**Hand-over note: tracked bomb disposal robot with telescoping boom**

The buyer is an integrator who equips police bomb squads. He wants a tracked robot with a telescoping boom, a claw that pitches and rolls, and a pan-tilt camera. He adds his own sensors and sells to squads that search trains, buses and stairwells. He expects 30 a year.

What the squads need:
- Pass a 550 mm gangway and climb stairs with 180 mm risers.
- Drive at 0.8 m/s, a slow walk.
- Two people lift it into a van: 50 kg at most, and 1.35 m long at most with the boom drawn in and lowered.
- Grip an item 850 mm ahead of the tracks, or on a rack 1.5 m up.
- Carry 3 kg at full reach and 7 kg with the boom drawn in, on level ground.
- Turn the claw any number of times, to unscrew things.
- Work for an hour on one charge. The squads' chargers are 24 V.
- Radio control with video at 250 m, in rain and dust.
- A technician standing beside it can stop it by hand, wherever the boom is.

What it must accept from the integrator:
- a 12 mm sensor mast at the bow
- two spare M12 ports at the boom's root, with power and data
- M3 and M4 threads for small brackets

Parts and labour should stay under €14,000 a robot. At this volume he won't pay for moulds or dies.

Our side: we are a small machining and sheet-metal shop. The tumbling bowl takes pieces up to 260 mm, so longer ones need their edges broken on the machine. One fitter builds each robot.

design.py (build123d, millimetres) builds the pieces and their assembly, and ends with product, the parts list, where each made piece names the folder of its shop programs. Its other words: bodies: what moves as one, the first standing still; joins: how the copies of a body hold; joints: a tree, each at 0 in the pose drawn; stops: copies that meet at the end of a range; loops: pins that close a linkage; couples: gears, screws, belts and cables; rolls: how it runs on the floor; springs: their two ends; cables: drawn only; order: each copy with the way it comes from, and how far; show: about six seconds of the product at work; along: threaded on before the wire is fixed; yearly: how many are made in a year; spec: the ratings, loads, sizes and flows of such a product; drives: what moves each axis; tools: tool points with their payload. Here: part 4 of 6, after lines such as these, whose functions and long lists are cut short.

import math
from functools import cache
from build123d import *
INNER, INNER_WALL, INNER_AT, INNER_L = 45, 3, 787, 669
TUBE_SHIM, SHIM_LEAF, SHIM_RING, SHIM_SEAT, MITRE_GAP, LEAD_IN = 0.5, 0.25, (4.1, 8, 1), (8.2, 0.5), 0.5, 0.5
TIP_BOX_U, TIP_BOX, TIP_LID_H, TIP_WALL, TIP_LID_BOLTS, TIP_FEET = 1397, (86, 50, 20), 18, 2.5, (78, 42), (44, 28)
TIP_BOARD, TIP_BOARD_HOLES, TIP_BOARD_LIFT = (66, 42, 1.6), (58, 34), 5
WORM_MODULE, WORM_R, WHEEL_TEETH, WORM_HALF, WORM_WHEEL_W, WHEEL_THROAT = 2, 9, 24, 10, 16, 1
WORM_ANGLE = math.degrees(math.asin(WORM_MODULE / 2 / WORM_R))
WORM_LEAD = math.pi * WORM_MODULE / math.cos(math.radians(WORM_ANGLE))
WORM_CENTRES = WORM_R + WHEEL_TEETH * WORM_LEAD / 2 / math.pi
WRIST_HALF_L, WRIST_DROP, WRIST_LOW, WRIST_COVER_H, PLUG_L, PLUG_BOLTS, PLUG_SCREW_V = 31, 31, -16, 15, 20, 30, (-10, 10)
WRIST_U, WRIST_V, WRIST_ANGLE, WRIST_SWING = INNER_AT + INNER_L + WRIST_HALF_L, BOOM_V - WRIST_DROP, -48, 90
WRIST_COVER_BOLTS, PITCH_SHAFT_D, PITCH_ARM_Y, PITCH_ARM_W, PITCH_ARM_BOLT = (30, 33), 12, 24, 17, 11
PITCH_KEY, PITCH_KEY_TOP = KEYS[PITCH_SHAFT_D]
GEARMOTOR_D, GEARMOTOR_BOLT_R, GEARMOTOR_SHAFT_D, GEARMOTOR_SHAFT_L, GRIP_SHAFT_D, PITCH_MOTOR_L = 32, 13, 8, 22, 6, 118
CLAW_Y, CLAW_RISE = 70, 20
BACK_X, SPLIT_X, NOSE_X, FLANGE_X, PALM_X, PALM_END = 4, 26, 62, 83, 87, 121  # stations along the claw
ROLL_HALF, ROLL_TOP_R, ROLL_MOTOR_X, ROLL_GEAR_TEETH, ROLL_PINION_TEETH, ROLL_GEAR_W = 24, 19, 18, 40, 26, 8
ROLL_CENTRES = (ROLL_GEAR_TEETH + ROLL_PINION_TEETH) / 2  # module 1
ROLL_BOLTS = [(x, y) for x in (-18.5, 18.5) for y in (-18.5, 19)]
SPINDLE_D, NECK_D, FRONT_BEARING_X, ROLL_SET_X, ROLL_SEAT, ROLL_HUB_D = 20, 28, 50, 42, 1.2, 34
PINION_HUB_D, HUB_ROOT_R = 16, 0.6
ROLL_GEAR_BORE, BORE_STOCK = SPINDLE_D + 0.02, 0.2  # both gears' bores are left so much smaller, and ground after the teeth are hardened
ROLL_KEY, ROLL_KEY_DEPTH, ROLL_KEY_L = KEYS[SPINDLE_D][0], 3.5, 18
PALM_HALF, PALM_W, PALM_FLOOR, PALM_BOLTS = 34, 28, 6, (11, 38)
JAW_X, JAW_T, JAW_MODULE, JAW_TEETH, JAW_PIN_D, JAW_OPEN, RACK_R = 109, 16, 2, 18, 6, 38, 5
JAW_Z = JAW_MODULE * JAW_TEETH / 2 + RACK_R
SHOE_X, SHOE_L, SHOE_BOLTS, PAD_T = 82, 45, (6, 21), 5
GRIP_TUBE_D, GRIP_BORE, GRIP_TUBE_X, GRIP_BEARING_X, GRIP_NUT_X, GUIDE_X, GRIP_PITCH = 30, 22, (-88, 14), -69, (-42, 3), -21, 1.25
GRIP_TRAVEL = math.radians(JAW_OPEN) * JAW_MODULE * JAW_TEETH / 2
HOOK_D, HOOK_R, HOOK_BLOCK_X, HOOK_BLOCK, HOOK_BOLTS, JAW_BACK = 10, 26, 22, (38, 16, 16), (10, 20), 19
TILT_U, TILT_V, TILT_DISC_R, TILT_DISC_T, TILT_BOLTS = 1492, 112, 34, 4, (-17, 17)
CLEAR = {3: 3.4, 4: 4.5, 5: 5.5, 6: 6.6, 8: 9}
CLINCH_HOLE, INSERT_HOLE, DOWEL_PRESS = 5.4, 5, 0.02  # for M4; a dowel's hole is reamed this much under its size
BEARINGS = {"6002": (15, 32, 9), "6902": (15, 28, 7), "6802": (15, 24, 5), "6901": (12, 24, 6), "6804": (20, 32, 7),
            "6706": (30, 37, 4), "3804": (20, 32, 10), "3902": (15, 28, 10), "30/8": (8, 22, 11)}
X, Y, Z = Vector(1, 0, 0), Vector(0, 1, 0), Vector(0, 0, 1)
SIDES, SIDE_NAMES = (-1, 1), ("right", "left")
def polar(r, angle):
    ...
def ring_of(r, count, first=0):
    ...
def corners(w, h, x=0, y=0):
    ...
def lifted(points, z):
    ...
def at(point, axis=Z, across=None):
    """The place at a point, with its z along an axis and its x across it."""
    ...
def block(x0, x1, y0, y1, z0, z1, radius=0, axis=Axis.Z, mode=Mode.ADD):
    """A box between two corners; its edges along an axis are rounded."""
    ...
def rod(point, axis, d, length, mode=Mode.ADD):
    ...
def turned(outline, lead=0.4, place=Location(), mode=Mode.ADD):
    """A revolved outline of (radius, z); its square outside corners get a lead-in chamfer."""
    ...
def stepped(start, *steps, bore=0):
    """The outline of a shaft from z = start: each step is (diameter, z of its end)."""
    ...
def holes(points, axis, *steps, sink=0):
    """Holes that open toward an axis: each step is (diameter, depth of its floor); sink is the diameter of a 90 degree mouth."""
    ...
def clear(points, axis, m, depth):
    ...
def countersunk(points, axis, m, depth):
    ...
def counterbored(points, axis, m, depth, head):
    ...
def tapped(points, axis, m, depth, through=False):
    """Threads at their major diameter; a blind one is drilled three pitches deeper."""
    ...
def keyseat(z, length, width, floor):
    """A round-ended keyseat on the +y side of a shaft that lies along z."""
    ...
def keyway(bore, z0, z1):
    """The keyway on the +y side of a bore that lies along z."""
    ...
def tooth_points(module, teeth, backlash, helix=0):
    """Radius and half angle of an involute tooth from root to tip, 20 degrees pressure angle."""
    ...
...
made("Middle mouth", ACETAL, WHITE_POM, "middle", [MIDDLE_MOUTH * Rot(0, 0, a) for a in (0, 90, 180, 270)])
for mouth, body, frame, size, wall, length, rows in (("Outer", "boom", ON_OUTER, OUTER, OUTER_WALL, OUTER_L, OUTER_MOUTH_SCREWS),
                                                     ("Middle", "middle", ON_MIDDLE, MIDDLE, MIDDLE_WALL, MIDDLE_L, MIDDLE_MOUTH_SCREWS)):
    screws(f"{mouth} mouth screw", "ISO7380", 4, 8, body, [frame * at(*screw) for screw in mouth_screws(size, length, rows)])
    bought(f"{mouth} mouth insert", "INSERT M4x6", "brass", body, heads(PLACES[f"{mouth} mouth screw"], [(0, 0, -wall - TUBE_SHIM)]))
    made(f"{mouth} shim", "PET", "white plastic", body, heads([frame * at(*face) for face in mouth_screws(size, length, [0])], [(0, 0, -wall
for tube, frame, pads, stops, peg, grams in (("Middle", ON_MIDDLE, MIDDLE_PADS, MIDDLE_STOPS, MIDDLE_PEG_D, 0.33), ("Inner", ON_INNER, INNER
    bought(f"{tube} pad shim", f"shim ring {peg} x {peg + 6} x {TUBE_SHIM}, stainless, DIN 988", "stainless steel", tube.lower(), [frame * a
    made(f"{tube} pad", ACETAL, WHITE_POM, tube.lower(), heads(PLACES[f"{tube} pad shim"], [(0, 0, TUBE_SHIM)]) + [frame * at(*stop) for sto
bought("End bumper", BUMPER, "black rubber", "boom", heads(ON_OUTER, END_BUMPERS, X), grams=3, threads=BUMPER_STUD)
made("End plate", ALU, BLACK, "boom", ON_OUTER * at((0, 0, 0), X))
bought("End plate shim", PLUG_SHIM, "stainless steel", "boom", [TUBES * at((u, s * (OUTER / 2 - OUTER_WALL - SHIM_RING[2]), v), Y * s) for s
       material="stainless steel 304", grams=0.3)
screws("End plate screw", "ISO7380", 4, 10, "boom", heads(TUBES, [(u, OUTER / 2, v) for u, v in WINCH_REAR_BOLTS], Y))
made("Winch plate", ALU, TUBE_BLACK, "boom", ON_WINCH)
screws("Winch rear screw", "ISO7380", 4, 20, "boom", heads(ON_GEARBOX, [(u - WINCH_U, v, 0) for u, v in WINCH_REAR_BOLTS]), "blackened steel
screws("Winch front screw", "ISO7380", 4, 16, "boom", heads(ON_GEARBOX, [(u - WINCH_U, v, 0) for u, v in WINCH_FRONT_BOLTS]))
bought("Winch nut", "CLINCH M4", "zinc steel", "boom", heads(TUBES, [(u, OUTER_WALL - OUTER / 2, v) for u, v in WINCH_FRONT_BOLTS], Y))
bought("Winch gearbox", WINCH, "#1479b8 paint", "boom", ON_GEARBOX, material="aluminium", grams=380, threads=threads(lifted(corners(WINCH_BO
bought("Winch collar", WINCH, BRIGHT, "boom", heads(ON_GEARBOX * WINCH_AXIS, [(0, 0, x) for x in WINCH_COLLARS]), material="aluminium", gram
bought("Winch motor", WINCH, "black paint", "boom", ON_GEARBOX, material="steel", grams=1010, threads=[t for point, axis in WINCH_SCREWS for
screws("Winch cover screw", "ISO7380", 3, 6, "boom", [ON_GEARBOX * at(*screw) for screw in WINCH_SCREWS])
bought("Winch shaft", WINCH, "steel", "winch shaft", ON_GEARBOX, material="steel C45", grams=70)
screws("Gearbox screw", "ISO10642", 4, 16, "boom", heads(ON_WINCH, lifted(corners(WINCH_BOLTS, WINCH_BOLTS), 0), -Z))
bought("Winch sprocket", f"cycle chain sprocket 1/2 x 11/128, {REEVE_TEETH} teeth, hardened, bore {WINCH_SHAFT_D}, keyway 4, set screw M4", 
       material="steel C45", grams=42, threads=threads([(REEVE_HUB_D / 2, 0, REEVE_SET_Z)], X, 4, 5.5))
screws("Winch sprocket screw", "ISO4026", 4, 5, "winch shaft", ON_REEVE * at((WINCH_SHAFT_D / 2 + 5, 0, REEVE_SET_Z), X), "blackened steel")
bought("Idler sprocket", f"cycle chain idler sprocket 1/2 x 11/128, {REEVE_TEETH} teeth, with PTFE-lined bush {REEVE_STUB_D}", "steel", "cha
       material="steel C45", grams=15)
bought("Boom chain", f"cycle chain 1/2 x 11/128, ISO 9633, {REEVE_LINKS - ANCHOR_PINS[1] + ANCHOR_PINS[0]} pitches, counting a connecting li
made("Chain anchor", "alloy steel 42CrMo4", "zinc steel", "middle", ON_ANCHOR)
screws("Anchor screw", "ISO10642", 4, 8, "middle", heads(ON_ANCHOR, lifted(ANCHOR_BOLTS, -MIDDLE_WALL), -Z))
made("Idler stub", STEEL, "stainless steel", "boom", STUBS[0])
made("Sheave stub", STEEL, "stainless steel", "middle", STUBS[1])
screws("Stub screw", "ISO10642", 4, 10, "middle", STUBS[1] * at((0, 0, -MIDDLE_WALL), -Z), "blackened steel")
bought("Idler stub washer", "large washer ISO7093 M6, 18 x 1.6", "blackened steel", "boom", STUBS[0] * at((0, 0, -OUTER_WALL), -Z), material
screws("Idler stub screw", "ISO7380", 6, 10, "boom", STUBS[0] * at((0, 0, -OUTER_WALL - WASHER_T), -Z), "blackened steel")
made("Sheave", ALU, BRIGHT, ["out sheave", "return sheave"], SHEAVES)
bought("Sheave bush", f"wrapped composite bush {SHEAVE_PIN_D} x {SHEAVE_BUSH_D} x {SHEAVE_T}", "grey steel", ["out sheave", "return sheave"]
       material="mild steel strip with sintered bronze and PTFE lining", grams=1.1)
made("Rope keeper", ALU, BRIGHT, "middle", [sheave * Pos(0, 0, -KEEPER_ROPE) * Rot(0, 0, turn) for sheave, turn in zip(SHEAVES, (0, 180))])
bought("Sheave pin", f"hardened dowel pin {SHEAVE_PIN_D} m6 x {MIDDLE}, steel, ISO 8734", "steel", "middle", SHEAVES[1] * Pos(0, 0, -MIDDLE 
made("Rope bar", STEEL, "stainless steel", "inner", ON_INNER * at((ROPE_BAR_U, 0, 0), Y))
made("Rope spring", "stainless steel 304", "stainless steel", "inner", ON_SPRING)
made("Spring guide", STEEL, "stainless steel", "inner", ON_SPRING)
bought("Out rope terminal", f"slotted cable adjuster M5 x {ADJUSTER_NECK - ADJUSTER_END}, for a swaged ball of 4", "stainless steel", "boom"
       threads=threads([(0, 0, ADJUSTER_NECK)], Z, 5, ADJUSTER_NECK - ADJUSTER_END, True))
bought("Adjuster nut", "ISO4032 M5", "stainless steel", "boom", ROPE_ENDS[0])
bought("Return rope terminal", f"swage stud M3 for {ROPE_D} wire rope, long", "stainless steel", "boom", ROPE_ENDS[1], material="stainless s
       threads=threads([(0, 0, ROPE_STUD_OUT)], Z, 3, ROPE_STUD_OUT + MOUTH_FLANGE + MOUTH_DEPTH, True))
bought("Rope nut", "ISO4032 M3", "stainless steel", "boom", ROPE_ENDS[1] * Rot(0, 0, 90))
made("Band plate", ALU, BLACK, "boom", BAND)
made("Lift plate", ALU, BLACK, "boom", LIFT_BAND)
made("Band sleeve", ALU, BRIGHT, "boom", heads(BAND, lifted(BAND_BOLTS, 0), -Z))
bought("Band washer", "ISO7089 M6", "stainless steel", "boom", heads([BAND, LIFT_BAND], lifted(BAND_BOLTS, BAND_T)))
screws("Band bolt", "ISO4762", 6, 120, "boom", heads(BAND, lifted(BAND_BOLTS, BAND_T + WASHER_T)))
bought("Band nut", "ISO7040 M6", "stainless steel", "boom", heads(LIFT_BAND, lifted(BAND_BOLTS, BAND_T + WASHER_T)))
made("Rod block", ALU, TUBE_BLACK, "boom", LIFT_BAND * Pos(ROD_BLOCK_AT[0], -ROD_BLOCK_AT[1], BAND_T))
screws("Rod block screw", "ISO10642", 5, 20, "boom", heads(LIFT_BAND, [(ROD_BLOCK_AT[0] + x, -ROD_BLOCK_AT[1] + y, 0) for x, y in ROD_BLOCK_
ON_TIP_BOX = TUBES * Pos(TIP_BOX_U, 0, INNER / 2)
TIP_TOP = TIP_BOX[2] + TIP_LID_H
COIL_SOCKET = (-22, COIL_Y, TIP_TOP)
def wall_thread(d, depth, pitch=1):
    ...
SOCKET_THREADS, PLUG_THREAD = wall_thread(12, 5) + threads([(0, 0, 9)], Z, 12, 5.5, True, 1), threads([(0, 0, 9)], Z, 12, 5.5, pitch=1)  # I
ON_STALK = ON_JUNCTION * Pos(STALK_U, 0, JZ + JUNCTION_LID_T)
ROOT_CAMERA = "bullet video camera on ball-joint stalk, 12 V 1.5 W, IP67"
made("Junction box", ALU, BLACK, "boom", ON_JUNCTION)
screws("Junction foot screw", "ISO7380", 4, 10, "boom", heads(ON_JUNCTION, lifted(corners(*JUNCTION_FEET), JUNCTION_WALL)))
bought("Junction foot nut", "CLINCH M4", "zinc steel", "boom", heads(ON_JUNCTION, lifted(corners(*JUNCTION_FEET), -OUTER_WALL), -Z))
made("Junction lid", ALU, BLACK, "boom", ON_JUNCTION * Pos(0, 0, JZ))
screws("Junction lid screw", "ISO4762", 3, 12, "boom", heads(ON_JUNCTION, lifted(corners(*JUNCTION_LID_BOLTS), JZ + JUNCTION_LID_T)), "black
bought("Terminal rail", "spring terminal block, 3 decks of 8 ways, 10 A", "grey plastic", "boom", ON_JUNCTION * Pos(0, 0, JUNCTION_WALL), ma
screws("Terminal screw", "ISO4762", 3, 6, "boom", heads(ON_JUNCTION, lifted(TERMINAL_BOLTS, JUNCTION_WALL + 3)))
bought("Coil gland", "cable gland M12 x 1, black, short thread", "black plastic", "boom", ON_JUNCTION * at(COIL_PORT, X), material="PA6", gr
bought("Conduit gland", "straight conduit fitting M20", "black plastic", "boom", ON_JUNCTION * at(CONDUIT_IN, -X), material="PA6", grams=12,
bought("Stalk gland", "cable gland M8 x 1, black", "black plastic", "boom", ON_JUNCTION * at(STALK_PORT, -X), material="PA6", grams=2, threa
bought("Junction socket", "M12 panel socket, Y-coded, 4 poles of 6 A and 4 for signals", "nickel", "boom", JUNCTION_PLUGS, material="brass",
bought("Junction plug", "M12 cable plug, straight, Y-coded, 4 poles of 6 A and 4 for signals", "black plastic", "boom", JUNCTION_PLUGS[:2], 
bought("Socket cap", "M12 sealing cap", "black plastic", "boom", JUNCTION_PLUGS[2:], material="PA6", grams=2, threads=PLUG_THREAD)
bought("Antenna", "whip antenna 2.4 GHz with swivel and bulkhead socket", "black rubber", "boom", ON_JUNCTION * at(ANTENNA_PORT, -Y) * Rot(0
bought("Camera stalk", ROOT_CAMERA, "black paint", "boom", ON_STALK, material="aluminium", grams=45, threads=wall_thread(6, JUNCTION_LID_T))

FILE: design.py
bought("Root camera", ROOT_CAMERA, "#26272c paint", "boom", ON_STALK, material="aluminium", grams=90)
bought("Coiled cable", "coiled polyurethane cable, 12 cores 0.14 mm2, 0.35 to 1.3 m", "black rubber", "boom", BOOM, material="TPU", grams=150, flexible=True)


def make_socket_cap():
    with BuildPart() as cap:
        turned(stepped(3.5, (16, 12)), 0.8)
        rod((0, 0, 3.5), Z, 12, 5.5, Mode.SUBTRACT)
    return cap.part


# ================================================================ tip box
TX, TY = TIP_BOX[0] / 2, TIP_BOX[1] / 2
TIP_FLOOR = 4
TWIN_LEAD, TIE_GRIP = 4, 3.4  # the claw's two leads lie side by side, and the tie is drawn into their jackets
TIP_SOCKETS = [(COIL_SOCKET, Z), ((4, 13.5, TIP_TOP), Z), ((24, -8, TIP_TOP), Z)]
TIP_GLANDS = [((20, -TY, TIP_BOX[2] + 8), -Y), ((TX, 0, TIP_BOX[2] + 8), X)]


def tip_shell(height, floor, top):
    """One half of the box, hollow from floor to top, with a boss in each corner."""
    block(-TX, TX, -TY, TY, 0, height, 3)
    with BuildSketch(Plane.XY.offset(floor)) as room:
        Rectangle(TIP_BOX[0] - 2 * TIP_WALL, TIP_BOX[1] - 2 * TIP_WALL)
        with Locations(*corners(*TIP_LID_BOLTS)):
            Rectangle(7, 7, mode=Mode.SUBTRACT)
        fillet(room.vertices(), 2.2)
    extrude(room.sketch, amount=top - floor, mode=Mode.SUBTRACT)


def make_tip_box():
    with BuildPart() as box:
        tip_shell(TIP_BOX[2], TIP_FLOOR, TIP_BOX[2])
        countersunk(lifted(TIP_BOX_FEET, TIP_FLOOR), Z, 4, TIP_FLOOR)
        tapped(lifted(corners(*TIP_BOARD_HOLES), TIP_FLOOR), Z, 3, TIP_FLOOR, True)
        tapped(lifted(corners(*TIP_LID_BOLTS), TIP_BOX[2]), Z, 3, 9)
    return box.part


def make_tip_lid():
    with BuildPart() as lid:
        tip_shell(TIP_LID_H, 0, TIP_LID_H - 4)
        clear(lifted(corners(*TIP_LID_BOLTS), TIP_LID_H), Z, 3, TIP_LID_H)
        holes([(x, y, TIP_LID_H) for (x, y, _), _ in TIP_SOCKETS], Z, (12, 4))
        for (x, y, z), axis in TIP_GLANDS:
            holes([(x, y, z - TIP_BOX[2])], axis, (8, TIP_WALL))
    return lid.part


def make_tip_board():
    return circuit_board(TIP_BOARD, TIP_BOARD_HOLES, 3.2)


def make_claw_plug():
    with BuildPart() as plug:
        add(make_plug(12, True))
        for s in SIDES:
            rod((12, s * TWIN_LEAD / 2, 17.5), X, TWIN_LEAD + 1.6, 16)
    return plug.part


def make_cable_tie():
    with BuildPart() as tie:
        with BuildSketch():
            SlotCenterToCenter(TWIN_LEAD, TIE_GRIP + 2)
            with Locations((0, TIE_GRIP / 2 + 2.5)):
                Rectangle(4.5, 4)
            SlotCenterToCenter(TWIN_LEAD, TIE_GRIP, mode=Mode.SUBTRACT)
        extrude(amount=1.25, both=True)
    return tie.part


# The claw's two leads hang in one loop, which is long enough for the wrist's whole swing.
CLAW_LOOP = [Vector(p) for p in ((1362, 13.5, 157), (1334, 16, 182), (1314, 30, 220), (1316, 62, 254), (1344, 92, 250), (1374, 96, 214), (1396, 84, 176))]
CLAW_LOOP_NORMAL = (CLAW_LOOP[3] - CLAW_LOOP[1]).cross(CLAW_LOOP[5] - CLAW_LOOP[1])
ON_CLAW_LOOP = [BOOM * at(here, ahead - behind, (ahead - behind).cross(CLAW_LOOP_NORMAL).cross(ahead - behind)) for behind, here, ahead in zip(CLAW_LOOP, CLAW_LOOP[1:], CLAW_LOOP[2:])]
ON_TIP_SOCKETS = [ON_TIP_BOX * at(*port) for port in TIP_SOCKETS]
PITCH_SOCKET = ON_INNER * at((PITCH_PLUG_U, -INNER / 2, PITCH_PLUG_V), -Y, -X)
made("Tip box", ALU, BLACK, "inner", ON_TIP_BOX)
screws("Tip foot screw", "ISO10642", 4, 10, "inner", heads(ON_TIP_BOX, lifted(TIP_BOX_FEET, TIP_FLOOR)))
bought("Tip foot nut", "CLINCH M4", "zinc steel", "inner", heads(ON_TIP_BOX, lifted(TIP_BOX_FEET, -INNER_WALL), -Z))
made("Tip lid", ALU, BLACK, "inner", ON_TIP_BOX * Pos(0, 0, TIP_BOX[2]))
screws("Tip lid screw", "ISO4762", 3, 25, "inner", heads(ON_TIP_BOX, lifted(corners(*TIP_LID_BOLTS), TIP_TOP)), "blackened steel")
bought("Tip board spacer", f"spacer sleeve 3.2 x 5 x {TIP_BOARD_LIFT}, nylon", "white plastic", "inner", heads(ON_TIP_BOX, lifted(corners(*TIP_BOARD_HOLES), TIP_FLOOR)), material="PA6", grams=0.1)
made("Tip board", "FR4", "green plastic", "inner", ON_TIP_BOX * Pos(0, 0, TIP_FLOOR + TIP_BOARD_LIFT))
screws("Tip board screw", "ISO4762", 3, 10, "inner", heads(ON_TIP_BOX, lifted(corners(*TIP_BOARD_HOLES), TIP_FLOOR + TIP_BOARD_LIFT + TIP_BOARD[2])))
bought("Tip socket", "M12 panel socket, 12 poles", "nickel", "inner", ON_TIP_SOCKETS, material="brass", grams=10, threads=SOCKET_THREADS)
bought("Coil plug", "M12 cable plug, angled, 12 poles", "black plastic", "inner", ON_TIP_SOCKETS[0] * Rot(0, 0, 180), material="PA6", grams=12, threads=PLUG_THREAD)
bought("Claw plug", "M12 cable plug, angled, 12 poles, twin outlet, yellow", "#e6cf3c plastic", "inner", ON_TIP_SOCKETS[1] * Rot(0, 0, 180), material="PA6", grams=12, threads=PLUG_THREAD)
bought("Cable tie", "cable tie 2.5 x 100, nylon, 80 N", "black plastic", "inner", ON_CLAW_LOOP[1:4], material="PA6", grams=0.3, flexible=True)
bought("Camera lead plug", "M12 cable plug, straight, 12 poles", "black plastic", "inner", ON_TIP_SOCKETS[2], material="PA6", grams=12, threads=PLUG_THREAD)
bought("Tip gland", "cable gland M8 x 1, black, short thread", "black plastic", "inner", [ON_TIP_BOX * at(*port) for port in TIP_GLANDS], material="PA6", grams=2, threads=wall_thread(8, 3))
bought("Pitch gland", "cable gland M8 x 1, black, short thread", "black plastic", "inner", PITCH_SOCKET, material="PA6", grams=2, threads=wall_thread(8, 3))


# ================================================================ wrist pitch: a gearmotor in the inner tube turns a worm
ON_WRIST = BOOM * Pos(WRIST_U, 0, WRIST_V)
ON_WORM = ON_WRIST * at((0, 0, WORM_CENTRES), X)
WRIST_HALF, WRIST_TOP = INNER / 2, WRIST_DROP + INNER / 2
LEFT_SEAT, RIGHT_SEAT, WHEEL_HUB = WRIST_HALF - BEARINGS["6802"][2], BEARINGS["6901"][2] - WRIST_HALF, 10
(WORM_HUB_D, WORM_REAR_D, WORM_REAR_W), (WORM_NOSE_D, _, WORM_FRONT_W) = BEARINGS["3902"], BEARINGS["30/8"]  # each takes the thrust of 830 N one way
WORM_REAR, WORM_FRONT, WORM_TAIL, WORM_SET_Z, PITCH_FLAT = WORM_REAR_W - WRIST_HALF_L, 17, -41, -36, 1
WORM_END, JOURNAL_PRESS = WORM_FRONT + WORM_FRONT_W, 0.01
WORM_PHASE = (WHEEL_TEETH * WRIST_ANGLE + 90) % 360  # the groove meets the wheel's tooth as the wrist stands
WORM_SEAT_D, PITCH_SEAT_D = 21.98, 23.98  # light press fits for a 30/8, and for a 6802 and a 6901
MOTOR_FACE, WRIST_ROOM_HALF, WRIST_ROOM_R = -WRIST_HALF_L - PLUG_L, WHEEL_HUB + 1.5, 5.2
WRIST_ROOMS = ((27.8, 17), (21.8, 27.5))  # half length and top of the two steps that clear the wheel
GEARMOTOR_BOLTS = ring_of(GEARMOTOR_BOLT_R, 4, 45)
PLUG_CORNERS = corners(PLUG_BOLTS, PLUG_BOLTS)
TILT_HOLES = [(TILT_U - WRIST_U + u, -WRIST_HALF, WRIST_TOP - 7) for u in TILT_BOLTS]


def make_wrist_housing():
    with BuildPart() as housing:  # it is packed with synthetic worm gear grease, NLGI 1
        block(-WRIST_HALF_L, WRIST_HALF_L, -WRIST_HALF, WRIST_HALF, WRIST_LOW, WRIST_TOP)
        chamfer(housing.edges().filter_by(Axis.Y).group_by(Axis.X)[-1].sort_by(Axis.Z)[-1], 5)
        for half, top in WRIST_ROOMS:
            block(-half, half, -WRIST_ROOM_HALF, WRIST_ROOM_HALF, WRIST_LOW, top, WRIST_ROOM_R, mode=Mode.SUBTRACT)
        holes([(-WRIST_HALF_L, 0, WORM_CENTRES)], -X, (WORM_REAR_D, WORM_REAR_W), (2 * (WORM_R + WORM_MODULE) + 1, WRIST_HALF_L + WORM_FRONT - 1),
              (WORM_SEAT_D, WRIST_HALF_L + WORM_END), (14, WRIST_HALF_L + WORM_END + 1), sink=WORM_REAR_D + 1)
        holes([(0, WRIST_HALF, 0)], Y, (PITCH_SEAT_D, WRIST_HALF - LEFT_SEAT), (20, INNER), sink=25)
        holes([(0, -WRIST_HALF, 0)], -Y, (PITCH_SEAT_D, WRIST_HALF + RIGHT_SEAT), sink=25)
        tapped([(-WRIST_HALF_L, y, WRIST_DROP + v) for y, v in PLUG_CORNERS], -X, 3, 10)
        tapped(lifted(corners(*WRIST_COVER_BOLTS), WRIST_LOW), -Z, 3, 7)
        tapped(TILT_HOLES, -Y, 4, 7)
    return housing.part


def make_wrist_cover():
    with BuildPart() as cover:
        block(-WRIST_HALF_L, WRIST_HALF_L, -WRIST_HALF, WRIST_HALF, -WRIST_COVER_H, 0)
        fillet(cover.edges().filter_by(Axis.Y).group_by(Axis.Z)[0], 12)
        block(-23, 23, -WRIST_ROOM_HALF, WRIST_ROOM_HALF, 3 - WRIST_COVER_H, 0, WRIST_ROOM_R, mode=Mode.SUBTRACT)
        counterbored(lifted(corners(*WRIST_COVER_BOLTS), -WRIST_COVER_H), -Z, 3, WRIST_COVER_H, 5)
    return cover.part


def make_motor_plug():
    half, rise = INNER / 2 - INNER_WALL - TUBE_SHIM, WORM_CENTRES - WRIST_DROP
    with BuildPart() as plug:  # four countersunk screws locate it, and hold the wrist housing against the tube's end
        block(-half, half, -half, half, 0, PLUG_L, 1.5)
        chamfer(plug.edges().group_by(Axis.Z)[0], LEAD_IN)
        holes([(0, rise, PLUG_L)], Z, (22, 1), (17.5, PLUG_L - 3), (16.1, PLUG_L))
        counterbored([(x, y + rise, PLUG_L) for x, y in ring_of(GEARMOTOR_BOLT_R, 2, 90)], Z, 3, PLUG_L, 15)
        counterbored(lifted(PLUG_CORNERS, 0), -Z, 3, PLUG_L, 4)
        for s in SIDES:
            shimmed_threads([(s * half, v, PLUG_L / 2) for v in PLUG_SCREW_V], X * s, 9.5)
        holes([(0, half, WORM_SET_Z - MOTOR_FACE)], Y, (CLEAR[5], 10))
    return plug.part


def worm_groove():
    """One turn of the groove, which crosses +x at z = 0."""
    root, tip, slope = WORM_R - 1.25 * WORM_MODULE, WORM_R + WORM_MODULE + 0.3, math.tan(math.radians(20))
    half = lambda r: WORM_LEAD / 4 + 0.05 + (r - WORM_R) * slope
    section = Face(Wire.make_polygon([(r, 0, s * half(r)) for r, s in ((root, -1), (tip, -1), (tip, 1), (root, 1))]))
    return Solid.sweep(section, Edge.make_helix(WORM_LEAD, WORM_LEAD, WORM_R), is_frenet=True)


def make_worm(cut=True, allowance=0):
    """The worm, or its blank, with so much more on both journals."""
    rear, front = WORM_HUB_D + JOURNAL_PRESS + allowance, WORM_NOSE_D - JOURNAL_PRESS + allowance
    tip, neck = WORM_R + WORM_MODULE, 6.25
    run_out = WORM_HALF + tip - neck  # the thread's ends are bevelled, which leaves no feather edge
    with BuildPart() as worm:
        turned(stepped(WORM_TAIL, (rear, WORM_REAR), (18, WORM_REAR + 1.5), (2 * neck, -run_out))[:-1] + [(tip, -WORM_HALF), (tip, WORM_HALF)]
               + stepped(run_out, (2 * neck, run_out + 1), (11, WORM_FRONT), (front, WORM_END))[1:], 0.4)
        groove = worm_groove()
        for turn in range(-2, 3) if cut else ():
            add(groove.moved(Pos(0, 0, (turn - 0.5) * WORM_LEAD) * Rot(0, 0, WORM_PHASE)), mode=Mode.SUBTRACT)
        holes([(0, 0, WORM_TAIL)], -Z, (GEARMOTOR_SHAFT_D, 14))
        tapped([(0, rear / 2, WORM_SET_Z)], Y, 5, 5, True)
    return worm.part


def make_worm_wheel():
    """Its teeth rise toward both faces, round the worm. At the rated 20 N m they bear 830 N along a line: 85 MPa at the root."""
    radius = WORM_CENTRES - WORM_R
    twist = math.degrees(WORM_WHEEL_W / 2 * math.tan(math.radians(WORM_ANGLE)) / radius)
    section = gear_face(WORM_MODULE, WHEEL_TEETH, 0.1, WORM_ANGLE).outer_wire()
    with BuildPart() as wheel:
        add(Solid.make_loft([section.scale(1 + abs(s) * WHEEL_THROAT / (radius + WORM_MODULE)).moved(Pos(0, 0, s * WORM_WHEEL_W / 2) * Rot(0, 0, s * twist)) for s in (-1, 0, 1)]))
        turned(stepped(-WHEEL_HUB, (24, WHEEL_HUB)), 0.4)
        rod((0, 0, -WHEEL_HUB), Z, PITCH_SHAFT_D, 2 * WHEEL_HUB, Mode.SUBTRACT)
        block(0, PITCH_KEY_TOP, -PITCH_KEY / 2, PITCH_KEY / 2, -WHEEL_HUB, WHEEL_HUB, mode=Mode.SUBTRACT)
    return wheel.part


PITCH_KEYS = ((0, 18), (PITCH_ARM_Y + PITCH_ARM_W / 2, 14))
PITCH_SHAFT_END = PITCH_ARM_Y + PITCH_ARM_W


def make_pitch_shaft():
    with BuildPart() as shaft:
        turned(stepped(0.3 - WRIST_HALF, (PITCH_SHAFT_D - 0.01, WHEEL_HUB), (15, WRIST_HALF), (17.5, PITCH_ARM_Y), (PITCH_SHAFT_D - 0.01, PITCH_SHAFT_END - 0.5)), 0.4)
        tapped([(0, 0, 0.3 - WRIST_HALF)], -Z, 4, 10)
        tapped([(0, 0, PITCH_SHAFT_END - 0.5)], Z, 4, 10)
        for z, length in PITCH_KEYS:
            keyseat(z, length, PITCH_KEY, PITCH_SHAFT_D / 2 - 2.5)
    return shaft.part


def make_pitch_sleeve():
    return make_sleeve(PITCH_SHAFT_D + 0.1, 15.5, -WHEEL_HUB - RIGHT_SEAT, 0.3)


def make_pitch_cap():
    return end_cap(15.5, 4, 4)


def make_pitch_arm():
    with BuildPart() as arm:
        with BuildSketch() as outline:
            Rectangle(28, 34)
            chamfer(outline.vertices().group_by(Axis.X)[0], 9)
        extrude(amount=PITCH_ARM_W)
        holes([(0, 0, PITCH_ARM_W)], Z, (PITCH_SHAFT_D, PITCH_ARM_W))
        block(-PITCH_KEY_TOP, 0, -PITCH_KEY / 2, PITCH_KEY / 2, 0, PITCH_ARM_W, mode=Mode.SUBTRACT)
        tapped([(14, s * PITCH_ARM_BOLT, PITCH_ARM_W / 2) for s in SIDES], X, 5, 11)
    return arm.part


@cache
def make_gearmotor(length):
    with BuildPart() as motor:  # from the rear: encoder cap, motor, planetary gearbox, pilot
        turned([(0, -length), (9, -length), (14, 6 - length)] + stepped(6 - length, (GEARMOTOR_D - 1, 18 - length), (GEARMOTOR_D - 2, -38), (GEARMOTOR_D, 0), (16, 2))[1:], 0.5)
        holes([(0, 0, 2)], Z, (GEARMOTOR_SHAFT_D + 0.1, 2))
        holes(lifted(GEARMOTOR_BOLTS, 0), Z, (3, 6))
    return motor.part


def make_pitch_motor_shaft():
    return d_shaft(GEARMOTOR_SHAFT_D, GEARMOTOR_SHAFT_L, PITCH_FLAT)


def make_roll_motor_shaft():
    return keyed_shaft(GEARMOTOR_SHAFT_D, GEARMOTOR_SHAFT_L, 12)


CLAW = ON_WRIST * Rot(0, -WRIST_ANGLE, 0) * Pos(0, CLAW_Y, CLAW_RISE)
ALONG = CLAW * at((0, 0, 0), X)
ON_ARM = ON_WRIST * Rot(0, -WRIST_ANGLE, 0) * at((0, 0, 0), Y)
KEYED = ON_ARM * Rot(0, 0, 90)
ON_PLUG = ON_WRIST * at((MOTOR_FACE, 0, WRIST_DROP), X)
ON_PITCH_MOTOR = ON_WORM * Pos(0, 0, MOTOR_FACE)
CLAW_CAP = (ROLL_HALF, -13, 15)  # a third cap blanks the thread for a tool on the claw's left
PITCH_CAPS = [KEYED * at((0, 0, -WRIST_HALF), -Z), KEYED * Pos(0, 0, PITCH_SHAFT_END), ALONG * at(CLAW_CAP, X)]
PITCH_MOTOR = "planetary gear motor 32 mm, 24 V 30 W, 80 rpm, 2.8 N m, with spring brake and multi-turn absolute encoder"
GEARMOTOR_THREADS = threads(lifted(GEARMOTOR_BOLTS, 0), Z, 3, 6)
made("Wrist housing", ALU, BLACK, "inner", ON_WRIST)
made("Wrist cover", ALU, BLACK, "inner", ON_WRIST * Pos(0, 0, WRIST_LOW))
screws("Wrist cover screw", "ISO4762", 3, 16, "inner", heads(ON_WRIST, lifted(corners(*WRIST_COVER_BOLTS), WRIST_LOW - WRIST_COVER_H + 5), -Z), "blackened steel")
made("Motor plug", ALU, BRIGHT, "inner", ON_PLUG)
screws("Plug screw", "ISO4762", 3, 25, "inner", heads(ON_PLUG, lifted(PLUG_CORNERS, 4), -Z))
screws("Plug side screw", "ISO10642", 4, 12, "inner", [p for s in SIDES for p in heads(ON_INNER, [(PLUG_SCREW_U, s * INNER / 2, v) for v in PLUG_SCREW_V], Y * s)])

bought("Plug shim", PLUG_SHIM, "stainless steel", "inner", heads(PLACES["Plug side screw"], [(0, 0, -INNER_WALL - SHIM_RING[2])]), material="stainless steel 304", grams=0.3)
bought("Pitch motor", PITCH_MOTOR, "grey steel", "inner", ON_PITCH_MOTOR * Rot(0, 0, 45), material="steel", grams=390, threads=GEARMOTOR_THREADS)
bought("Pitch motor shaft", PITCH_MOTOR, "steel", "worm", ON_PITCH_MOTOR, material="steel C45", grams=8)
screws("Pitch motor screw", "ISO4762", 3, 10, "inner", heads(ON_PITCH_MOTOR, lifted(ring_of(GEARMOTOR_BOLT_R, 2, 90), PLUG_L - 15)))
made("Worm", "alloy steel 42CrMo4", "steel", "worm", ON_WORM)
screws("Worm screw", "ISO4026", 5, 5, "worm", ON_WORM * at((0, GEARMOTOR_SHAFT_D / 2 - PITCH_FLAT + 5, WORM_SET_Z), Y), "blackened steel")
thrust_bearings("Worm rear bearing", "3902", "worm", "inner", ON_WORM * at((0, 0, WORM_REAR), -Z), 23)
thrust_bearings("Worm front bearing", "30/8", "worm", "inner", ON_WORM * at((0, 0, WORM_END), -Z), 20)
bought("Worm wheel", f"throated worm wheel, module {WORM_MODULE}, {WHEEL_TEETH} teeth, one start, right hand, aluminium bronze, bore {PITCH_SHAFT_D}, keyway {PITCH_KEY}", "bronze", "wrist",
       KEYED * Rot(0, 0, 90), material="phosphor bronze", grams=220)
made("Pitch shaft", "stainless steel 420", "stainless steel", "wrist", KEYED)
bought("Worm wheel key", "parallel key DIN 6885 A 4 x 4 x 18", "steel", "wrist", KEYED * Pos(0, PITCH_SHAFT_D / 2 - 2.5, PITCH_KEYS[0][0]), material="steel C45", grams=2.1)
bought("Pitch arm key", "parallel key DIN 6885 A 4 x 4 x 14", "steel", "wrist", KEYED * Pos(0, PITCH_SHAFT_D / 2 - 2.5, PITCH_KEYS[1][0]), material="steel C45", grams=1.6)
bearings("Left pitch bearing", "6802", "wrist", "inner", KEYED * Pos(0, 0, LEFT_SEAT))
bearings("Right pitch bearing", "6901", "wrist", "inner", KEYED * at((0, 0, RIGHT_SEAT), -Z))
made("Pitch sleeve", STEEL, "stainless steel", "wrist", KEYED * at((0, 0, -WHEEL_HUB), -Z))
made("Pitch cap", STEEL, "stainless steel", "wrist", PITCH_CAPS)
screws("Pitch cap screw", "ISO10642", 4, 12, "wrist", heads(PITCH_CAPS, [(0, 0, 4)]))
made("Pitch arm", "aluminium 7075-T6", BLACK, "wrist", ON_ARM * Pos(0, 0, PITCH_ARM_Y))


# ================================================================ wrist roll: pieces have their z along the claw
ARM_BOLTS = [(PITCH_ARM_Y + PITCH_ARM_W / 2 - CLAW_Y, s * PITCH_ARM_BOLT - CLAW_RISE) for s in SIDES]
ROLL_BEARING_W, ROLL_THRUST_W = BEARINGS["6804"][2], BEARINGS["3804"][2]  # the rear one takes the pull of the grip
GEAR_X, PINION_SET_X, PINION_END = SPLIT_X + 1, SPLIT_X + 12, SPLIT_X + 16
ROLL_KEY_X, GRIP_TUBE_BOLT_X = (SPLIT_X + FRONT_BEARING_X) / 2, BACK_X + 5
LAMP_X = NOSE_X - 6
ROLL_BLANKS = [(-10, 45), (10, 45), (19, 41)]  # screws that blank the threads for accessories, on both sides


def roll_outline(z0, z1):
    with BuildSketch(Plane.XY.offset(z0)) as outline:
        with Locations((0, -1)):
            RectangleRounded(2 * ROLL_HALF, 2 * ROLL_HALF - 2, 6)
        Polygon((-ROLL_HALF, 0), (ROLL_HALF, 0), (ROLL_HALF, 22), (ROLL_TOP_R - 1.7, ROLL_CENTRES + 7.8), (1.7 - ROLL_TOP_R, ROLL_CENTRES + 7.8), (-ROLL_HALF, 22), align=None)
        with Locations((0, ROLL_CENTRES)):
            Circle(ROLL_TOP_R)
    extrude(outline.sketch, amount=z1 - z0)


def make_roll_back():
    with BuildPart() as back:
        roll_outline(BACK_X, SPLIT_X)
        with BuildSketch(Plane.XY.offset(14)) as tab:
            with Locations((PITCH_ARM_Y - CLAW_Y, -CLAW_RISE)):
                RectangleRounded(30, 34, 4, align=(Align.MIN, Align.CENTER))
            Rectangle(2 * ROLL_HALF, 34)
            Rectangle(36, 2 * ROLL_HALF)
            fillet([tab.vertices().sort_by_distance((*corner, 0))[0] for corner in ((-ROLL_HALF, 17 - CLAW_RISE), (-16, -ROLL_HALF))], 3.2)
        extrude(amount=SPLIT_X - 14)
        holes([(0, 0, SPLIT_X)], Z, (32, ROLL_THRUST_W), (27, SPLIT_X - BACK_X), sink=33)
        holes([(0, 0, BACK_X)], -Z, (GRIP_TUBE_D, GRIP_TUBE_X[1] - BACK_X), sink=GRIP_TUBE_D + 1)
        holes([(0, ROLL_CENTRES, BACK_X)], -Z, (GEARMOTOR_D + 0.3, ROLL_MOTOR_X - BACK_X), (16.1, SPLIT_X - BACK_X))
        counterbored([(x, y + ROLL_CENTRES, SPLIT_X) for x, y in GEARMOTOR_BOLTS], Z, 3, SPLIT_X - ROLL_MOTOR_X, 3.5)
        clear(lifted(ROLL_BOLTS, BACK_X), -Z, 3, SPLIT_X - BACK_X)
        clear(lifted(ARM_BOLTS, SPLIT_X), Z, 5, SPLIT_X - 14)
        clear([(ROLL_HALF, 0, GRIP_TUBE_BOLT_X)], X, 3, 10)
        clear([(0, -ROLL_HALF, GRIP_TUBE_BOLT_X)], -Y, 3, 10)
        tapped([CLAW_CAP], X, 4, 9)
    return back.part


def make_roll_housing():
    with BuildPart() as housing:  # its gears run in grease
        roll_outline(SPLIT_X, NOSE_X)
        with BuildSketch(Plane.XY.offset(SPLIT_X)) as room:
            Circle(ROLL_GEAR_TEETH / 2 + 1.7)
            with Locations((0, ROLL_CENTRES)):
                Circle(ROLL_PINION_TEETH / 2 + 1.7)
        extrude(amount=FRONT_BEARING_X - 1 - SPLIT_X, mode=Mode.SUBTRACT)
        holes([(0, 0, FRONT_BEARING_X - 1)], -Z, (32, ROLL_BEARING_W + 1), (27, NOSE_X - FRONT_BEARING_X + 1), sink=33)
        tapped(lifted(ROLL_BOLTS, SPLIT_X), -Z, 3, 10)
        tapped([(ROLL_HALF, 0, ROLL_SET_X)], X, 6, 4, True)  # the gear's screw goes in here, and a plug after it
        tapped([(0, ROLL_CENTRES + ROLL_TOP_R, LAMP_X)], Y, 4, 7)
        for s in SIDES:
            for y, z in ROLL_BLANKS:
                tapped([(s * ROLL_HALF, y, z)], X * s, 3, 7, abs(y) < ROLL_HALF / 2)
    return housing.part


def make_spindle():
    flange_r = 25
    with BuildPart() as spindle:
        turned(stepped(SPLIT_X - ROLL_THRUST_W, (SPINDLE_D, FRONT_BEARING_X + ROLL_BEARING_W), (23.5, NOSE_X + 0.5), (NECK_D, FLANGE_X), (2 * flange_r, PALM_X), bore=10), 0.4)
        for s in SIDES:
            block(s * (PALM_W / 2 + 10.5) - 10, s * (PALM_W / 2 + 10.5) + 10, -30, 30, FLANGE_X - 1, PALM_X, mode=Mode.SUBTRACT)
        clear(lifted(corners(*PALM_BOLTS), PALM_X), Z, 4, PALM_X - FLANGE_X)
        keyseat(ROLL_KEY_X, ROLL_KEY_L, ROLL_KEY, SPINDLE_D / 2 - ROLL_KEY_DEPTH)  # the key bears with 40 MPa at the peak of 11 N m
        with BuildSketch(Plane.YZ.offset(SPINDLE_D / 2 - ROLL_SEAT)):  # the gear's screw seats here, and only holds it endwise
            with Locations((0, ROLL_SET_X)):
                SlotOverall(5.8, 5.1, rotation=90)
        extrude(amount=2 * ROLL_SEAT, mode=Mode.SUBTRACT)
    return spindle.part


def round_hub_root(gear, hub_d):
    """A radius where a gear's hub meets its face, against cracks from the quench."""
    fillet(gear.edges().filter_by(GeomType.CIRCLE).filter_by(lambda e: abs(e.radius - hub_d / 2) + abs(e.arc_center.Z - GEAR_X - ROLL_GEAR_W) < 0.01), HUB_ROOT_R)


def make_roll_gear(allowance=0):
    """Its teeth, like the pinion's, are induction hardened: at the rated 8 N m, with shocks, their flanks bear 945 MPa."""
    with BuildPart() as gear:
        extrude(gear_face(1, ROLL_GEAR_TEETH, 0.08).moved(Pos(0, 0, GEAR_X)), amount=ROLL_GEAR_W, dir=Z)
        turned(stepped(SPLIT_X, (23.5, GEAR_X + 1), (ROLL_HUB_D, FRONT_BEARING_X - 2), (23.5, FRONT_BEARING_X)), 0.3)
        turned(stepped(SPLIT_X, (ROLL_HUB_D + 1, GEAR_X), bore=23.5), 0, mode=Mode.SUBTRACT)
        round_hub_root(gear, ROLL_HUB_D)
        rod((0, 0, SPLIT_X), Z, ROLL_GEAR_BORE - allowance, 30, Mode.SUBTRACT)
        keyway(SPINDLE_D, SPLIT_X, FRONT_BEARING_X)
        tapped([(ROLL_HUB_D / 2, 0, ROLL_SET_X)], X, 5, 8, True)
    return gear.part


def make_roll_pinion(allowance=0):
    with BuildPart() as pinion:
        extrude(gear_face(1, ROLL_PINION_TEETH, 0.08).moved(Pos(0, 0, GEAR_X)), amount=ROLL_GEAR_W, dir=Z)
        turned(stepped(GEAR_X + 1, (PINION_HUB_D, PINION_END)), 0.3)
        round_hub_root(pinion, PINION_HUB_D)
        rod((0, 0, GEAR_X), Z, GEARMOTOR_SHAFT_D - allowance, 30, Mode.SUBTRACT)
        keyway(GEARMOTOR_SHAFT_D, GEAR_X, GEAR_X + 30)
        tapped([(PINION_HUB_D / 2, 0, PINION_SET_X)], X, 4, 6, True)
    return pinion.part


def make_claw_camera():
    with BuildPart() as camera:
        turned(stepped(-6, (4, 0), (8, 2), (4, 8)), 0)
        turned([(0, -8), (6, -8), (8.5, -4), (8.5, 5), (7, 8), (4, 8), (0, 7)], 0, at((8, 0, 12), X))
        block(-2, 3, -2, 2, 7, 11)
    return camera.part


ON_ROLL_MOTOR = ALONG * Pos(0, ROLL_CENTRES, ROLL_MOTOR_X)
ON_PINION = ALONG * Pos(0, ROLL_CENTRES, 0)
ROLL_MOTOR = "planetary gear motor 32 mm, 24 V 15 W, 15.5 rpm, 5.5 N m, with keyed shaft and multi-turn absolute encoder"
made("Roll back", ALU, BLACK, "wrist", ALONG)
screws("Pitch arm screw", "ISO4762", 5, 22, "wrist", heads(ALONG, lifted(ARM_BOLTS, SPLIT_X)))
made("Roll housing", ALU, "#251f29 anodised aluminium", "wrist", ALONG)
screws("Roll housing screw", "ISO4762", 3, 30, "wrist", heads(ALONG, lifted(ROLL_BOLTS, BACK_X), -Z))
screws("Roll blanking screw", "ISO7380", 3, 6, "wrist", [ALONG * at((s * ROLL_HALF, y, z), X * s) for s in SIDES for y, z in ROLL_BLANKS])
bought("Roll motor", ROLL_MOTOR, "#303338 paint", "wrist", ON_ROLL_MOTOR, material="steel", grams=290, threads=GEARMOTOR_THREADS)
bought("Roll motor shaft", ROLL_MOTOR, "steel", "roll pinion", ON_ROLL_MOTOR, material="steel C45", grams=9)
screws("Roll motor screw", "ISO4762", 3, 10, "wrist", heads(ON_PINION, lifted(GEARMOTOR_BOLTS, SPLIT_X - 3.5)))
made("Roll pinion", "steel C45", "blackened steel", "roll pinion", ON_PINION)
screws("Pinion screw", "ISO4026", 4, 4, "roll pinion", ON_PINION * at((GEARMOTOR_SHAFT_D / 2 + 4, 0, PINION_SET_X), X), "blackened steel")
made("Roll gear", "steel C45", "blackened steel", "hand", ALONG)
bought("Roll key", f"parallel key DIN 6885 A {ROLL_KEY} x {ROLL_KEY} x {ROLL_KEY_L}", "steel", "hand", ALONG * Pos(0, SPINDLE_D / 2 - ROLL_KEY_DEPTH, ROLL_KEY_X), material="steel C45", grams=4.7)
screws("Gear room plug", "ISO7380", 6, 6, "wrist", ALONG * at((ROLL_HALF, 0, ROLL_SET_X), X), "blackened steel")
screws("Gear screw", "ISO4026", 5, 8, "hand", ALONG * at((SPINDLE_D / 2 - ROLL_SEAT + 8, 0, ROLL_SET_X), X), "blackened steel")
thrust_bearings("Rear roll bearing", "3804", "hand", "wrist", ALONG * Pos(0, 0, SPLIT_X - ROLL_THRUST_W), 24)
bearings("Front roll bearing", "6804", "hand", "wrist", ALONG * at((0, 0, FRONT_BEARING_X + ROLL_BEARING_W), -Z))
made("Spindle", "aluminium 7075-T6", BLACK, "hand", ALONG)
bought("Claw camera", "miniature video camera with M4 stud, 12 V 1 W", "black paint", "wrist", CLAW * Pos(LAMP_X, 0, ROLL_CENTRES + ROLL_TOP_R), material="aluminium", grams=15,
       threads=threads([(0, 0, 0)], Z, 4, 6, True))


# ================================================================ grip: a screw draws a flat rack back between the jaws' toothed heels; the rack turns with the hand, on a thrust bearing
GRIP_SET_X, GRIP_SPIGOT = GRIP_BEARING_X - 5.5, 9
GRIP_BOLT_X = GRIP_TUBE_X[0] + 4.5
RACK_PITCH = math.pi * JAW_MODULE
GRIP_THREAD_L, GRIP_SCREW_END = 32, -18
RACK_X, RACK_BLANK_D, RACK_GAPS = 91, 20, range(-2, 2)
SWIVEL, SWIVEL_X, SWIVEL_WINDOW, ROD_TAIL, ROD_THREAD = (8, 16, 5), -0.5, (17.2, 15.5), -15.5, 10.5
SWIVEL_RING_T = 1.6
GRIP_SEAT_X = GRIP_BEARING_X + BEARINGS["30/8"][2]
GUIDE_WALL, GUIDE_DOG, GUIDE_GROOVE = (GRIP_TUBE_D - GRIP_BORE) / 2, (3.5, 2.7), (3.6, 3)  # width and depth
SWIVEL_NUT, TOMMY_D = (16, 9), 3


def make_grip_tube():
    rear, front = GRIP_TUBE_X
    r, tight, seat = GRIP_BORE / 2, (GRIP_BORE - 0.01) / 2, GRIP_SEAT_X
    with BuildPart() as tube:
        turned([(tight, rear), (GRIP_TUBE_D / 2 - 0.02, rear), (GRIP_TUBE_D / 2 - 0.02, front), (r, front), (r, seat + 10), (r - 2, seat + 10), (r - 2, seat), (tight, seat)], 0.4)
        tapped([(GRIP_TUBE_D / 2, 0, z) for z in (GUIDE_X, GRIP_SET_X)], X, 5, 5, True)  # the guide screw shuts one, and a plug the other, over the coupling's screw
        tapped([(GRIP_TUBE_D / 2, 0, GRIP_TUBE_BOLT_X)], X, 3, 5, True)
        tapped([(0, -GRIP_TUBE_D / 2, GRIP_TUBE_BOLT_X)], -Y, 3, 5, True)
        for s in SIDES:
            clear([(s * GRIP_TUBE_D / 2, 0, GRIP_BOLT_X)], X * s, 3, 5)
        holes([(GRIP_TUBE_D / 2, 0, z) for z in range(-50, -31, 9)], X, (CLEAR[3], 2))
    return tube.part


def make_grip_screw():
    with BuildPart() as screw:
        turned(stepped(GRIP_SET_X - 4, (14, GRIP_BEARING_X - 1), (11.5, GRIP_BEARING_X), (8, GRIP_SCREW_END)), 0.4)
        holes([(0, 0, GRIP_SET_X - 4)], -Z, (GRIP_SHAFT_D, 7))
        tapped([(7, 0, GRIP_SET_X)], X, 4, 5.5, True)
    return screw.part


def make_grip_nut():
    back = SWIVEL_X - SWIVEL_WINDOW[1]
    with BuildPart() as nut:  # the push rod's bearing and lock nut lie in its window
        turned(stepped(GRIP_NUT_X[0], (GRIP_BORE - 0.08, GRIP_NUT_X[1])), 0.4)
        block(-GRIP_BORE, GRIP_BORE, -SWIVEL_WINDOW[0] / 2, SWIVEL_WINDOW[0] / 2, back, SWIVEL_X, 1.6, Axis.X, Mode.SUBTRACT)
        for s in SIDES:  # the front corners are relieved, so that the bearing lies flat
            y = s * (SWIVEL_WINDOW[0] / 2 - 1.6)
            block(-GRIP_BORE, GRIP_BORE, y - 1.6, y + 1.6, SWIVEL_X - 4, SWIVEL_X + 0.5, 1.55, Axis.X, Mode.SUBTRACT)
        tapped([(0, 0, GRIP_NUT_X[0])], -Z, 8, back - GRIP_NUT_X[0], True)
        holes([(0, 0, GRIP_NUT_X[1])], Z, (SWIVEL[0] + 0.2, GRIP_NUT_X[1] - SWIVEL_X))
        with BuildSketch(Plane.YZ.offset(GRIP_BORE / 2 - GUIDE_GROOVE[1])):  # the guide screw's point runs in this groove, and keeps the nut from turning
            with Locations((0, GUIDE_X - GRIP_TRAVEL / 2)):
                SlotCenterToCenter(GRIP_TRAVEL + 1, GUIDE_GROOVE[0], rotation=90)
        extrude(amount=GUIDE_GROOVE[1], mode=Mode.SUBTRACT)
    return nut.part


def make_guide_screw():
    with BuildPart() as screw:
        add(make_screw("ISO4762", 5, GUIDE_WALL))
        rod((0, 0, -GUIDE_WALL), -Z, *GUIDE_DOG)
    return screw.part


def make_swivel_nut():
    d, height = SWIVEL_NUT
    with BuildPart() as nut:  # a tommy bar holds it through the grip nut's window while the hand is turned, and its set screw locks it
        turned(stepped(0, (d, height)), 0.4)
        tapped([(0, 0, height)], Z, SWIVEL[0], height, True)
        for s in SIDES:
            holes([(0, s * d / 2, height / 2)], Y * s, (TOMMY_D, 2.5))
        tapped([(d / 2, 0, height / 2)], X, 4, d / 2, True)
    return nut.part


def make_push_rod():
    root, tip, slope = RACK_R - 1.25 * JAW_MODULE, RACK_R + JAW_MODULE, math.tan(math.radians(20))
    gap = [(y, s * (RACK_PITCH / 4 + 0.05 + (y - RACK_R) * slope)) for y, s in ((root, -1), (tip, -1), (tip, 1), (root, 1))]
    with BuildPart() as push_rod:  # its flat sides run in the palm's slot; the teeth bear along their width, with 430 MPa at the rated grip
        turned(stepped(ROD_TAIL, (SWIVEL[0], GRIP_NUT_X[1] + 0.2), (9.94, RACK_X), (RACK_BLANK_D, PALM_END), (7, PALM_END + 3)), 0.4)
        block(-JAW_T / 2, JAW_T / 2, -tip, tip, ROD_TAIL, PALM_END + 3, mode=Mode.INTERSECT)
        with BuildSketch(Plane.YZ) as gaps:
            with Locations(*[(0, JAW_X + RACK_PITCH * k) for k in RACK_GAPS]):
                Polygon(*gap, align=None)
            mirror(about=Plane.YZ)
        extrude(gaps.sketch, amount=JAW_T, both=True, mode=Mode.SUBTRACT)
    return push_rod.part


def make_swivel_ring(shaft):
    """One ring of a thrust ball bearing; the housing's ring takes in the balls and cage."""
    bore, d, height = SWIVEL
    return make_sleeve(bore, d - 0.2, SWIVEL_RING_T, 0.2) if shaft else make_sleeve(bore + 0.2, d, height - SWIVEL_RING_T, 0.2)


def make_grip_motor():
    with BuildPart() as motor:  # worm gearbox, with the motor standing on it under a pointed cover
        block(-14, 14, -14, 20, -28, 0, 2)
        turned(stepped(0, (GRIP_BORE - 0.05, GRIP_SPIGOT)), 0.4)
        turned([(0, 20), (17, 20), (17, 24), (20, 24), (20, 56), (21, 58), (21, 84), (8, 97), (5, 99), (0, 99)], 0, at((0, 0, -16), Y))
        holes([(0, 0, GRIP_SPIGOT)], Z, (GRIP_SHAFT_D + 0.1, 4))
        for s in SIDES:
            holes([(s * GRIP_BORE / 2, 0, GRIP_BOLT_X - GRIP_TUBE_X[0])], X * s, (3, 7))
    return motor.part


def make_grip_motor_shaft():
    return d_shaft(GRIP_SHAFT_D, 11, 0.5)


def make_palm():
    with BuildPart() as palm:
        with BuildSketch() as outline:
            Rectangle(PALM_END - PALM_X, 2 * PALM_HALF, align=(Align.MIN, Align.CENTER))
            chamfer(outline.vertices().group_by(Axis.X)[0], 5)
            fillet(outline.vertices().group_by(Axis.X)[-1], 9)
        extrude(amount=PALM_W / 2, both=True)
        block(PALM_FLOOR, 50, -50, 50, -JAW_T / 2 - 0.15, JAW_T / 2 + 0.15, mode=Mode.SUBTRACT)
        holes([(0, 0, 0)], -X, (RACK_BLANK_D + 0.5, PALM_FLOOR))
        tapped([(0, y, z) for z, y in corners(*PALM_BOLTS)], -X, 4, PALM_FLOOR, True)
        holes([(JAW_X - PALM_X, s * JAW_Z, PALM_W / 2) for s in SIDES], Z, (JAW_PIN_D - DOWEL_PRESS, PALM_W))
    return palm.part


JAW_SHOE_Y = PAD_T + 3 - JAW_Z
JAW_SHOE_HOLES = [(SHOE_X + x, JAW_SHOE_Y + 4.5) for x in SHOE_BOLTS]
JAW_HOOK_HOLES = [(HOOK_BLOCK_X + x, JAW_BACK, 0) for x in HOOK_BOLTS]


def make_jaw():
    flank, step = tooth_points(JAW_MODULE, JAW_TEETH, 0.2), 360 / JAW_TEETH
    teeth = [-90 + step * k for k in (-2, -1, 0, 1)]
    root = flank[0][0]
    with BuildPart() as jaw:
        with BuildSketch():
            with BuildLine():
                for a in teeth:
                    rising, falling = [polar(r, a - h) for r, h in flank], [polar(r, a + h) for r, h in reversed(flank)]
                    Spline(*rising)
                    Line(rising[-1], falling[0])
                    Spline(*falling)
                    Line(falling[-1], polar(root, a + step - flank[0][1]))
                heel, instep = polar(root, teeth[-1] + step - flank[0][1]), (14, -1)
                Line(heel, instep)
                ThreePointArc(instep, (46, 8.5), (SHOE_X, -11))
                Polyline((SHOE_X, -11), (SHOE_X, JAW_SHOE_Y), (SHOE_X + 29, JAW_SHOE_Y), (SHOE_X + 29, -5), (SHOE_X + 31, 8), (SHOE_X + 28, 8))
                ThreePointArc((SHOE_X + 28, 8), (SHOE_X + 21, -2), (SHOE_X + 11, -1))
                ThreePointArc((SHOE_X + 11, -1), (74, 13.5), (52, JAW_BACK))
                Line((52, JAW_BACK), (28, JAW_BACK))
                ThreePointArc((28, JAW_BACK), (10, 14.5), polar(10, 120))
                ThreePointArc(polar(10, 120), polar(10, 155), polar(10, 190))
                Line(polar(10, 190), polar(root, teeth[0] - flank[0][1]))
            make_face()
        extrude(amount=JAW_T / 2, both=True)
        holes([(0, 0, JAW_T / 2)], Z, (JAW_PIN_D + 0.03, JAW_T))
        tapped(lifted(JAW_SHOE_HOLES, JAW_T / 2), Z, 3, JAW_T, True)
        tapped(JAW_HOOK_HOLES, Y, 3, 6)
    return jaw.part


def make_jaw_pin():
    with BuildPart() as pin:
        turned([(0, -2.5), (3.5, -2.5), (5, -1)] + stepped(-1, (10, 0), (JAW_PIN_D, PALM_W - 0.2))[2:], 0.3)
        tapped([(0, 0, PALM_W - 0.2)], Z, 4, 8)
    return pin.part


def make_jaw_shoe():
    half = JAW_T / 2 + 2.5
    with BuildPart() as shoe:
        block(0, SHOE_L, -3, 0, -half, half)
        for s in SIDES:
            block(0, 27, 0, 9, s * (half - 1.2) - 1.2, s * (half - 1.2) + 1.2)
        clear([(x, 4.5, half) for x in SHOE_BOLTS], Z, 3, 2 * half)
    return shoe.part


def make_jaw_pad():
    with BuildPart() as pad:
        block(0, SHOE_L, -PAD_T + 0.1, 0, -JAW_T / 2 - 2, JAW_T / 2 + 2)
        with BuildSketch():
            with Locations(*[(x, -PAD_T) for x in range(5, SHOE_L, 5)]):
                Circle(1.5)
        extrude(amount=JAW_T, both=True, mode=Mode.SUBTRACT)
    return pad.part


HOOK_PIN_X, HOOK_DEPTH, HOOK_TAIL = HOOK_BLOCK[0] - 6, 12, (0, 6.5, 0)


def make_hook_block():
    length, width, height = HOOK_BLOCK
    with BuildPart() as hook_block:
        block(0, length, 0, height, -width / 2, width / 2)
        holes([(length, height / 2, 0)], X, (HOOK_D + 0.2, HOOK_DEPTH))
        holes([(HOOK_PIN_X, height / 2, width / 2)], Z, (4.1, width))
        counterbored([(x - HOOK_BLOCK_X, height, 0) for x, _, _ in JAW_HOOK_HOLES], Y, 3, height, 5)
        tapped([HOOK_TAIL], -X, 3, 5)
        holes([(x, 4, -width / 2) for x in (15, 25)], -Z, (2, 3))
    return hook_block.part


HOOK_SHANK, HOOK_TIP, HOOK_CHAMFER = 33, 20, 2


def make_hook():
    with BuildPart() as hook:
        with BuildLine() as path:
            Line((0, 0), (HOOK_SHANK, 0))
            ThreePointArc((HOOK_SHANK, 0), (HOOK_SHANK + HOOK_R, HOOK_R), (HOOK_SHANK, 2 * HOOK_R))
            Line((HOOK_SHANK, 2 * HOOK_R), (HOOK_SHANK - HOOK_TIP, 2 * HOOK_R))
        with BuildSketch(Plane.YZ):
            Circle(HOOK_D / 2)
        sweep(path=path.line)
        chamfer(hook.faces().filter_by(GeomType.PLANE).edges(), HOOK_CHAMFER)
        holes([(HOOK_PIN_X + HOOK_DEPTH - HOOK_BLOCK[0], 0, HOOK_D / 2)], Z, (4.1, HOOK_D))
    return hook.part


def make_hook_pin():
    with BuildPart() as pin:
        turned(stepped(-HOOK_BLOCK[1] - 4, (4, 0), (6, 5)), 0.4)
        with Locations((0, 1.2, -HOOK_BLOCK[1] - 1.2)):
            Sphere(1.3)
        with Locations(Pos(0, 4, 4) * Rot(20, 0, 0)):
            Torus(6.5, 0.8)
    return pin.part


JAWS = [CLAW * at((JAW_X, 0, s * JAW_Z), -Y * s) for s in (1, -1)]
JAW_BODIES = ["upper jaw", "lower jaw"]
ON_GRIP_MOTOR = ALONG * Pos(0, 0, GRIP_TUBE_X[0])
ON_HOOK_BLOCK = JAWS[0] * Pos(HOOK_BLOCK_X, JAW_BACK, 0)
GRIP_MOTOR = "worm gear motor 24 V 30 W, 150 rpm free, 1.5 N m at 100 rpm, covered, with multi-turn absolute encoder"
SWIVEL_BEARING = "miniature thrust ball bearing F8-16M, {} x {} x {}".format(*SWIVEL)
made("Grip tube", ALU, "#251f29 anodised aluminium", "wrist", ALONG)
screws("Grip tube screw", "ISO7380", 3, 12, "wrist", [ALONG * at((ROLL_HALF, 0, GRIP_TUBE_BOLT_X), X), ALONG * at((0, -ROLL_HALF, GRIP_TUBE_BOLT_X), -Y)])
bought("Grip motor", GRIP_MOTOR, "#2b2d33 plastic", "wrist", ON_GRIP_MOTOR, material="steel", grams=300,
       threads=[t for s in SIDES for t in threads([(s * GRIP_BORE / 2, 0, GRIP_BOLT_X - GRIP_TUBE_X[0])], X * s, 3, 7)])
bought("Grip motor shaft", GRIP_MOTOR, "steel", "grip screw", ON_GRIP_MOTOR * Pos(0, 0, GRIP_SPIGOT - 4) * Rot(0, 0, -90), material="steel C45", grams=3)
screws("Grip motor screw", "ISO7380", 3, 10, "wrist", [ALONG * at((s * GRIP_TUBE_D / 2, 0, GRIP_BOLT_X), X * s) for s in SIDES])
made("Grip screw", STEEL, "stainless steel", "grip screw", ALONG, threads=threads([(0, 0, GRIP_SCREW_END)], Z, 8, GRIP_THREAD_L, True))
screws("Grip set screw", "ISO4026", 4, 5, "grip screw", ALONG * at((GRIP_SHAFT_D / 2 - 0.5 + 5, 0, GRIP_SET_X), X), "blackened steel")
thrust_bearings("Grip bearing", "30/8", "grip screw", "wrist", ALONG * at((0, 0, GRIP_SEAT_X), -Z), 20)
made("Grip nut", "phosphor bronze", "bronze", "grip nut", ALONG, threads=threads([(0, 0, GRIP_NUT_X[0])], -Z, 8, SWIVEL_X - SWIVEL_WINDOW[1] - GRIP_NUT_X[0]))
bought("Guide screw", "socket head screw M5 with full dog point, ISO 4753 LD, 6.7 long", "stainless steel", "wrist", ALONG * at((GRIP_TUBE_D / 2, 0, GUIDE_X), X),
       material="stainless steel 304", grams=2.7, threads=threads([(0, 0, 0)], Z, 5, GUIDE_WALL, True))
screws("Coupling plug", "ISO7380", 5, 6, "wrist", ALONG * at((GRIP_TUBE_D / 2, 0, GRIP_SET_X), X), "blackened steel")
made("Push rod", "stainless steel 420", "stainless steel", "push rod", ALONG, threads=threads([(0, 0, ROD_TAIL + ROD_THREAD)], Z, SWIVEL[0], ROD_THREAD, True))
bought("Swivel housing ring", SWIVEL_BEARING, "steel", "grip nut", ALONG * at((0, 0, SWIVEL_X), -Z), material="bearing steel 100Cr6", grams=2.6)
bought("Swivel shaft ring", SWIVEL_BEARING, "steel", "push rod", ALONG * Pos(0, 0, SWIVEL_X - SWIVEL[2]), material="bearing steel 100Cr6", grams=1.6)
made("Swivel nut", STEEL, "stainless steel", "push rod", ALONG * Pos(0, 0, SWIVEL_X - SWIVEL[2] - SWIVEL_NUT[1]), threads=threads([(0, 0, SWIVEL_NUT[1])], Z, SWIVEL[0], SWIVEL_NUT[1]))
bought("Swivel nut screw", "grub screw M4 x 4, hexagon socket, brass-tipped", "blackened steel", "push rod", heads(PLACES["Swivel nut"], [(SWIVEL_NUT[0] / 2, 0, SWIVEL_NUT[1] / 2)], X),
       material="steel", grams=0.23, threads=threads([(0, 0, 0)], Z, 4, 3.1, True))
made("Palm", ALU, BLACK, "hand", CLAW * at((PALM_X, 0, 0), -Y))
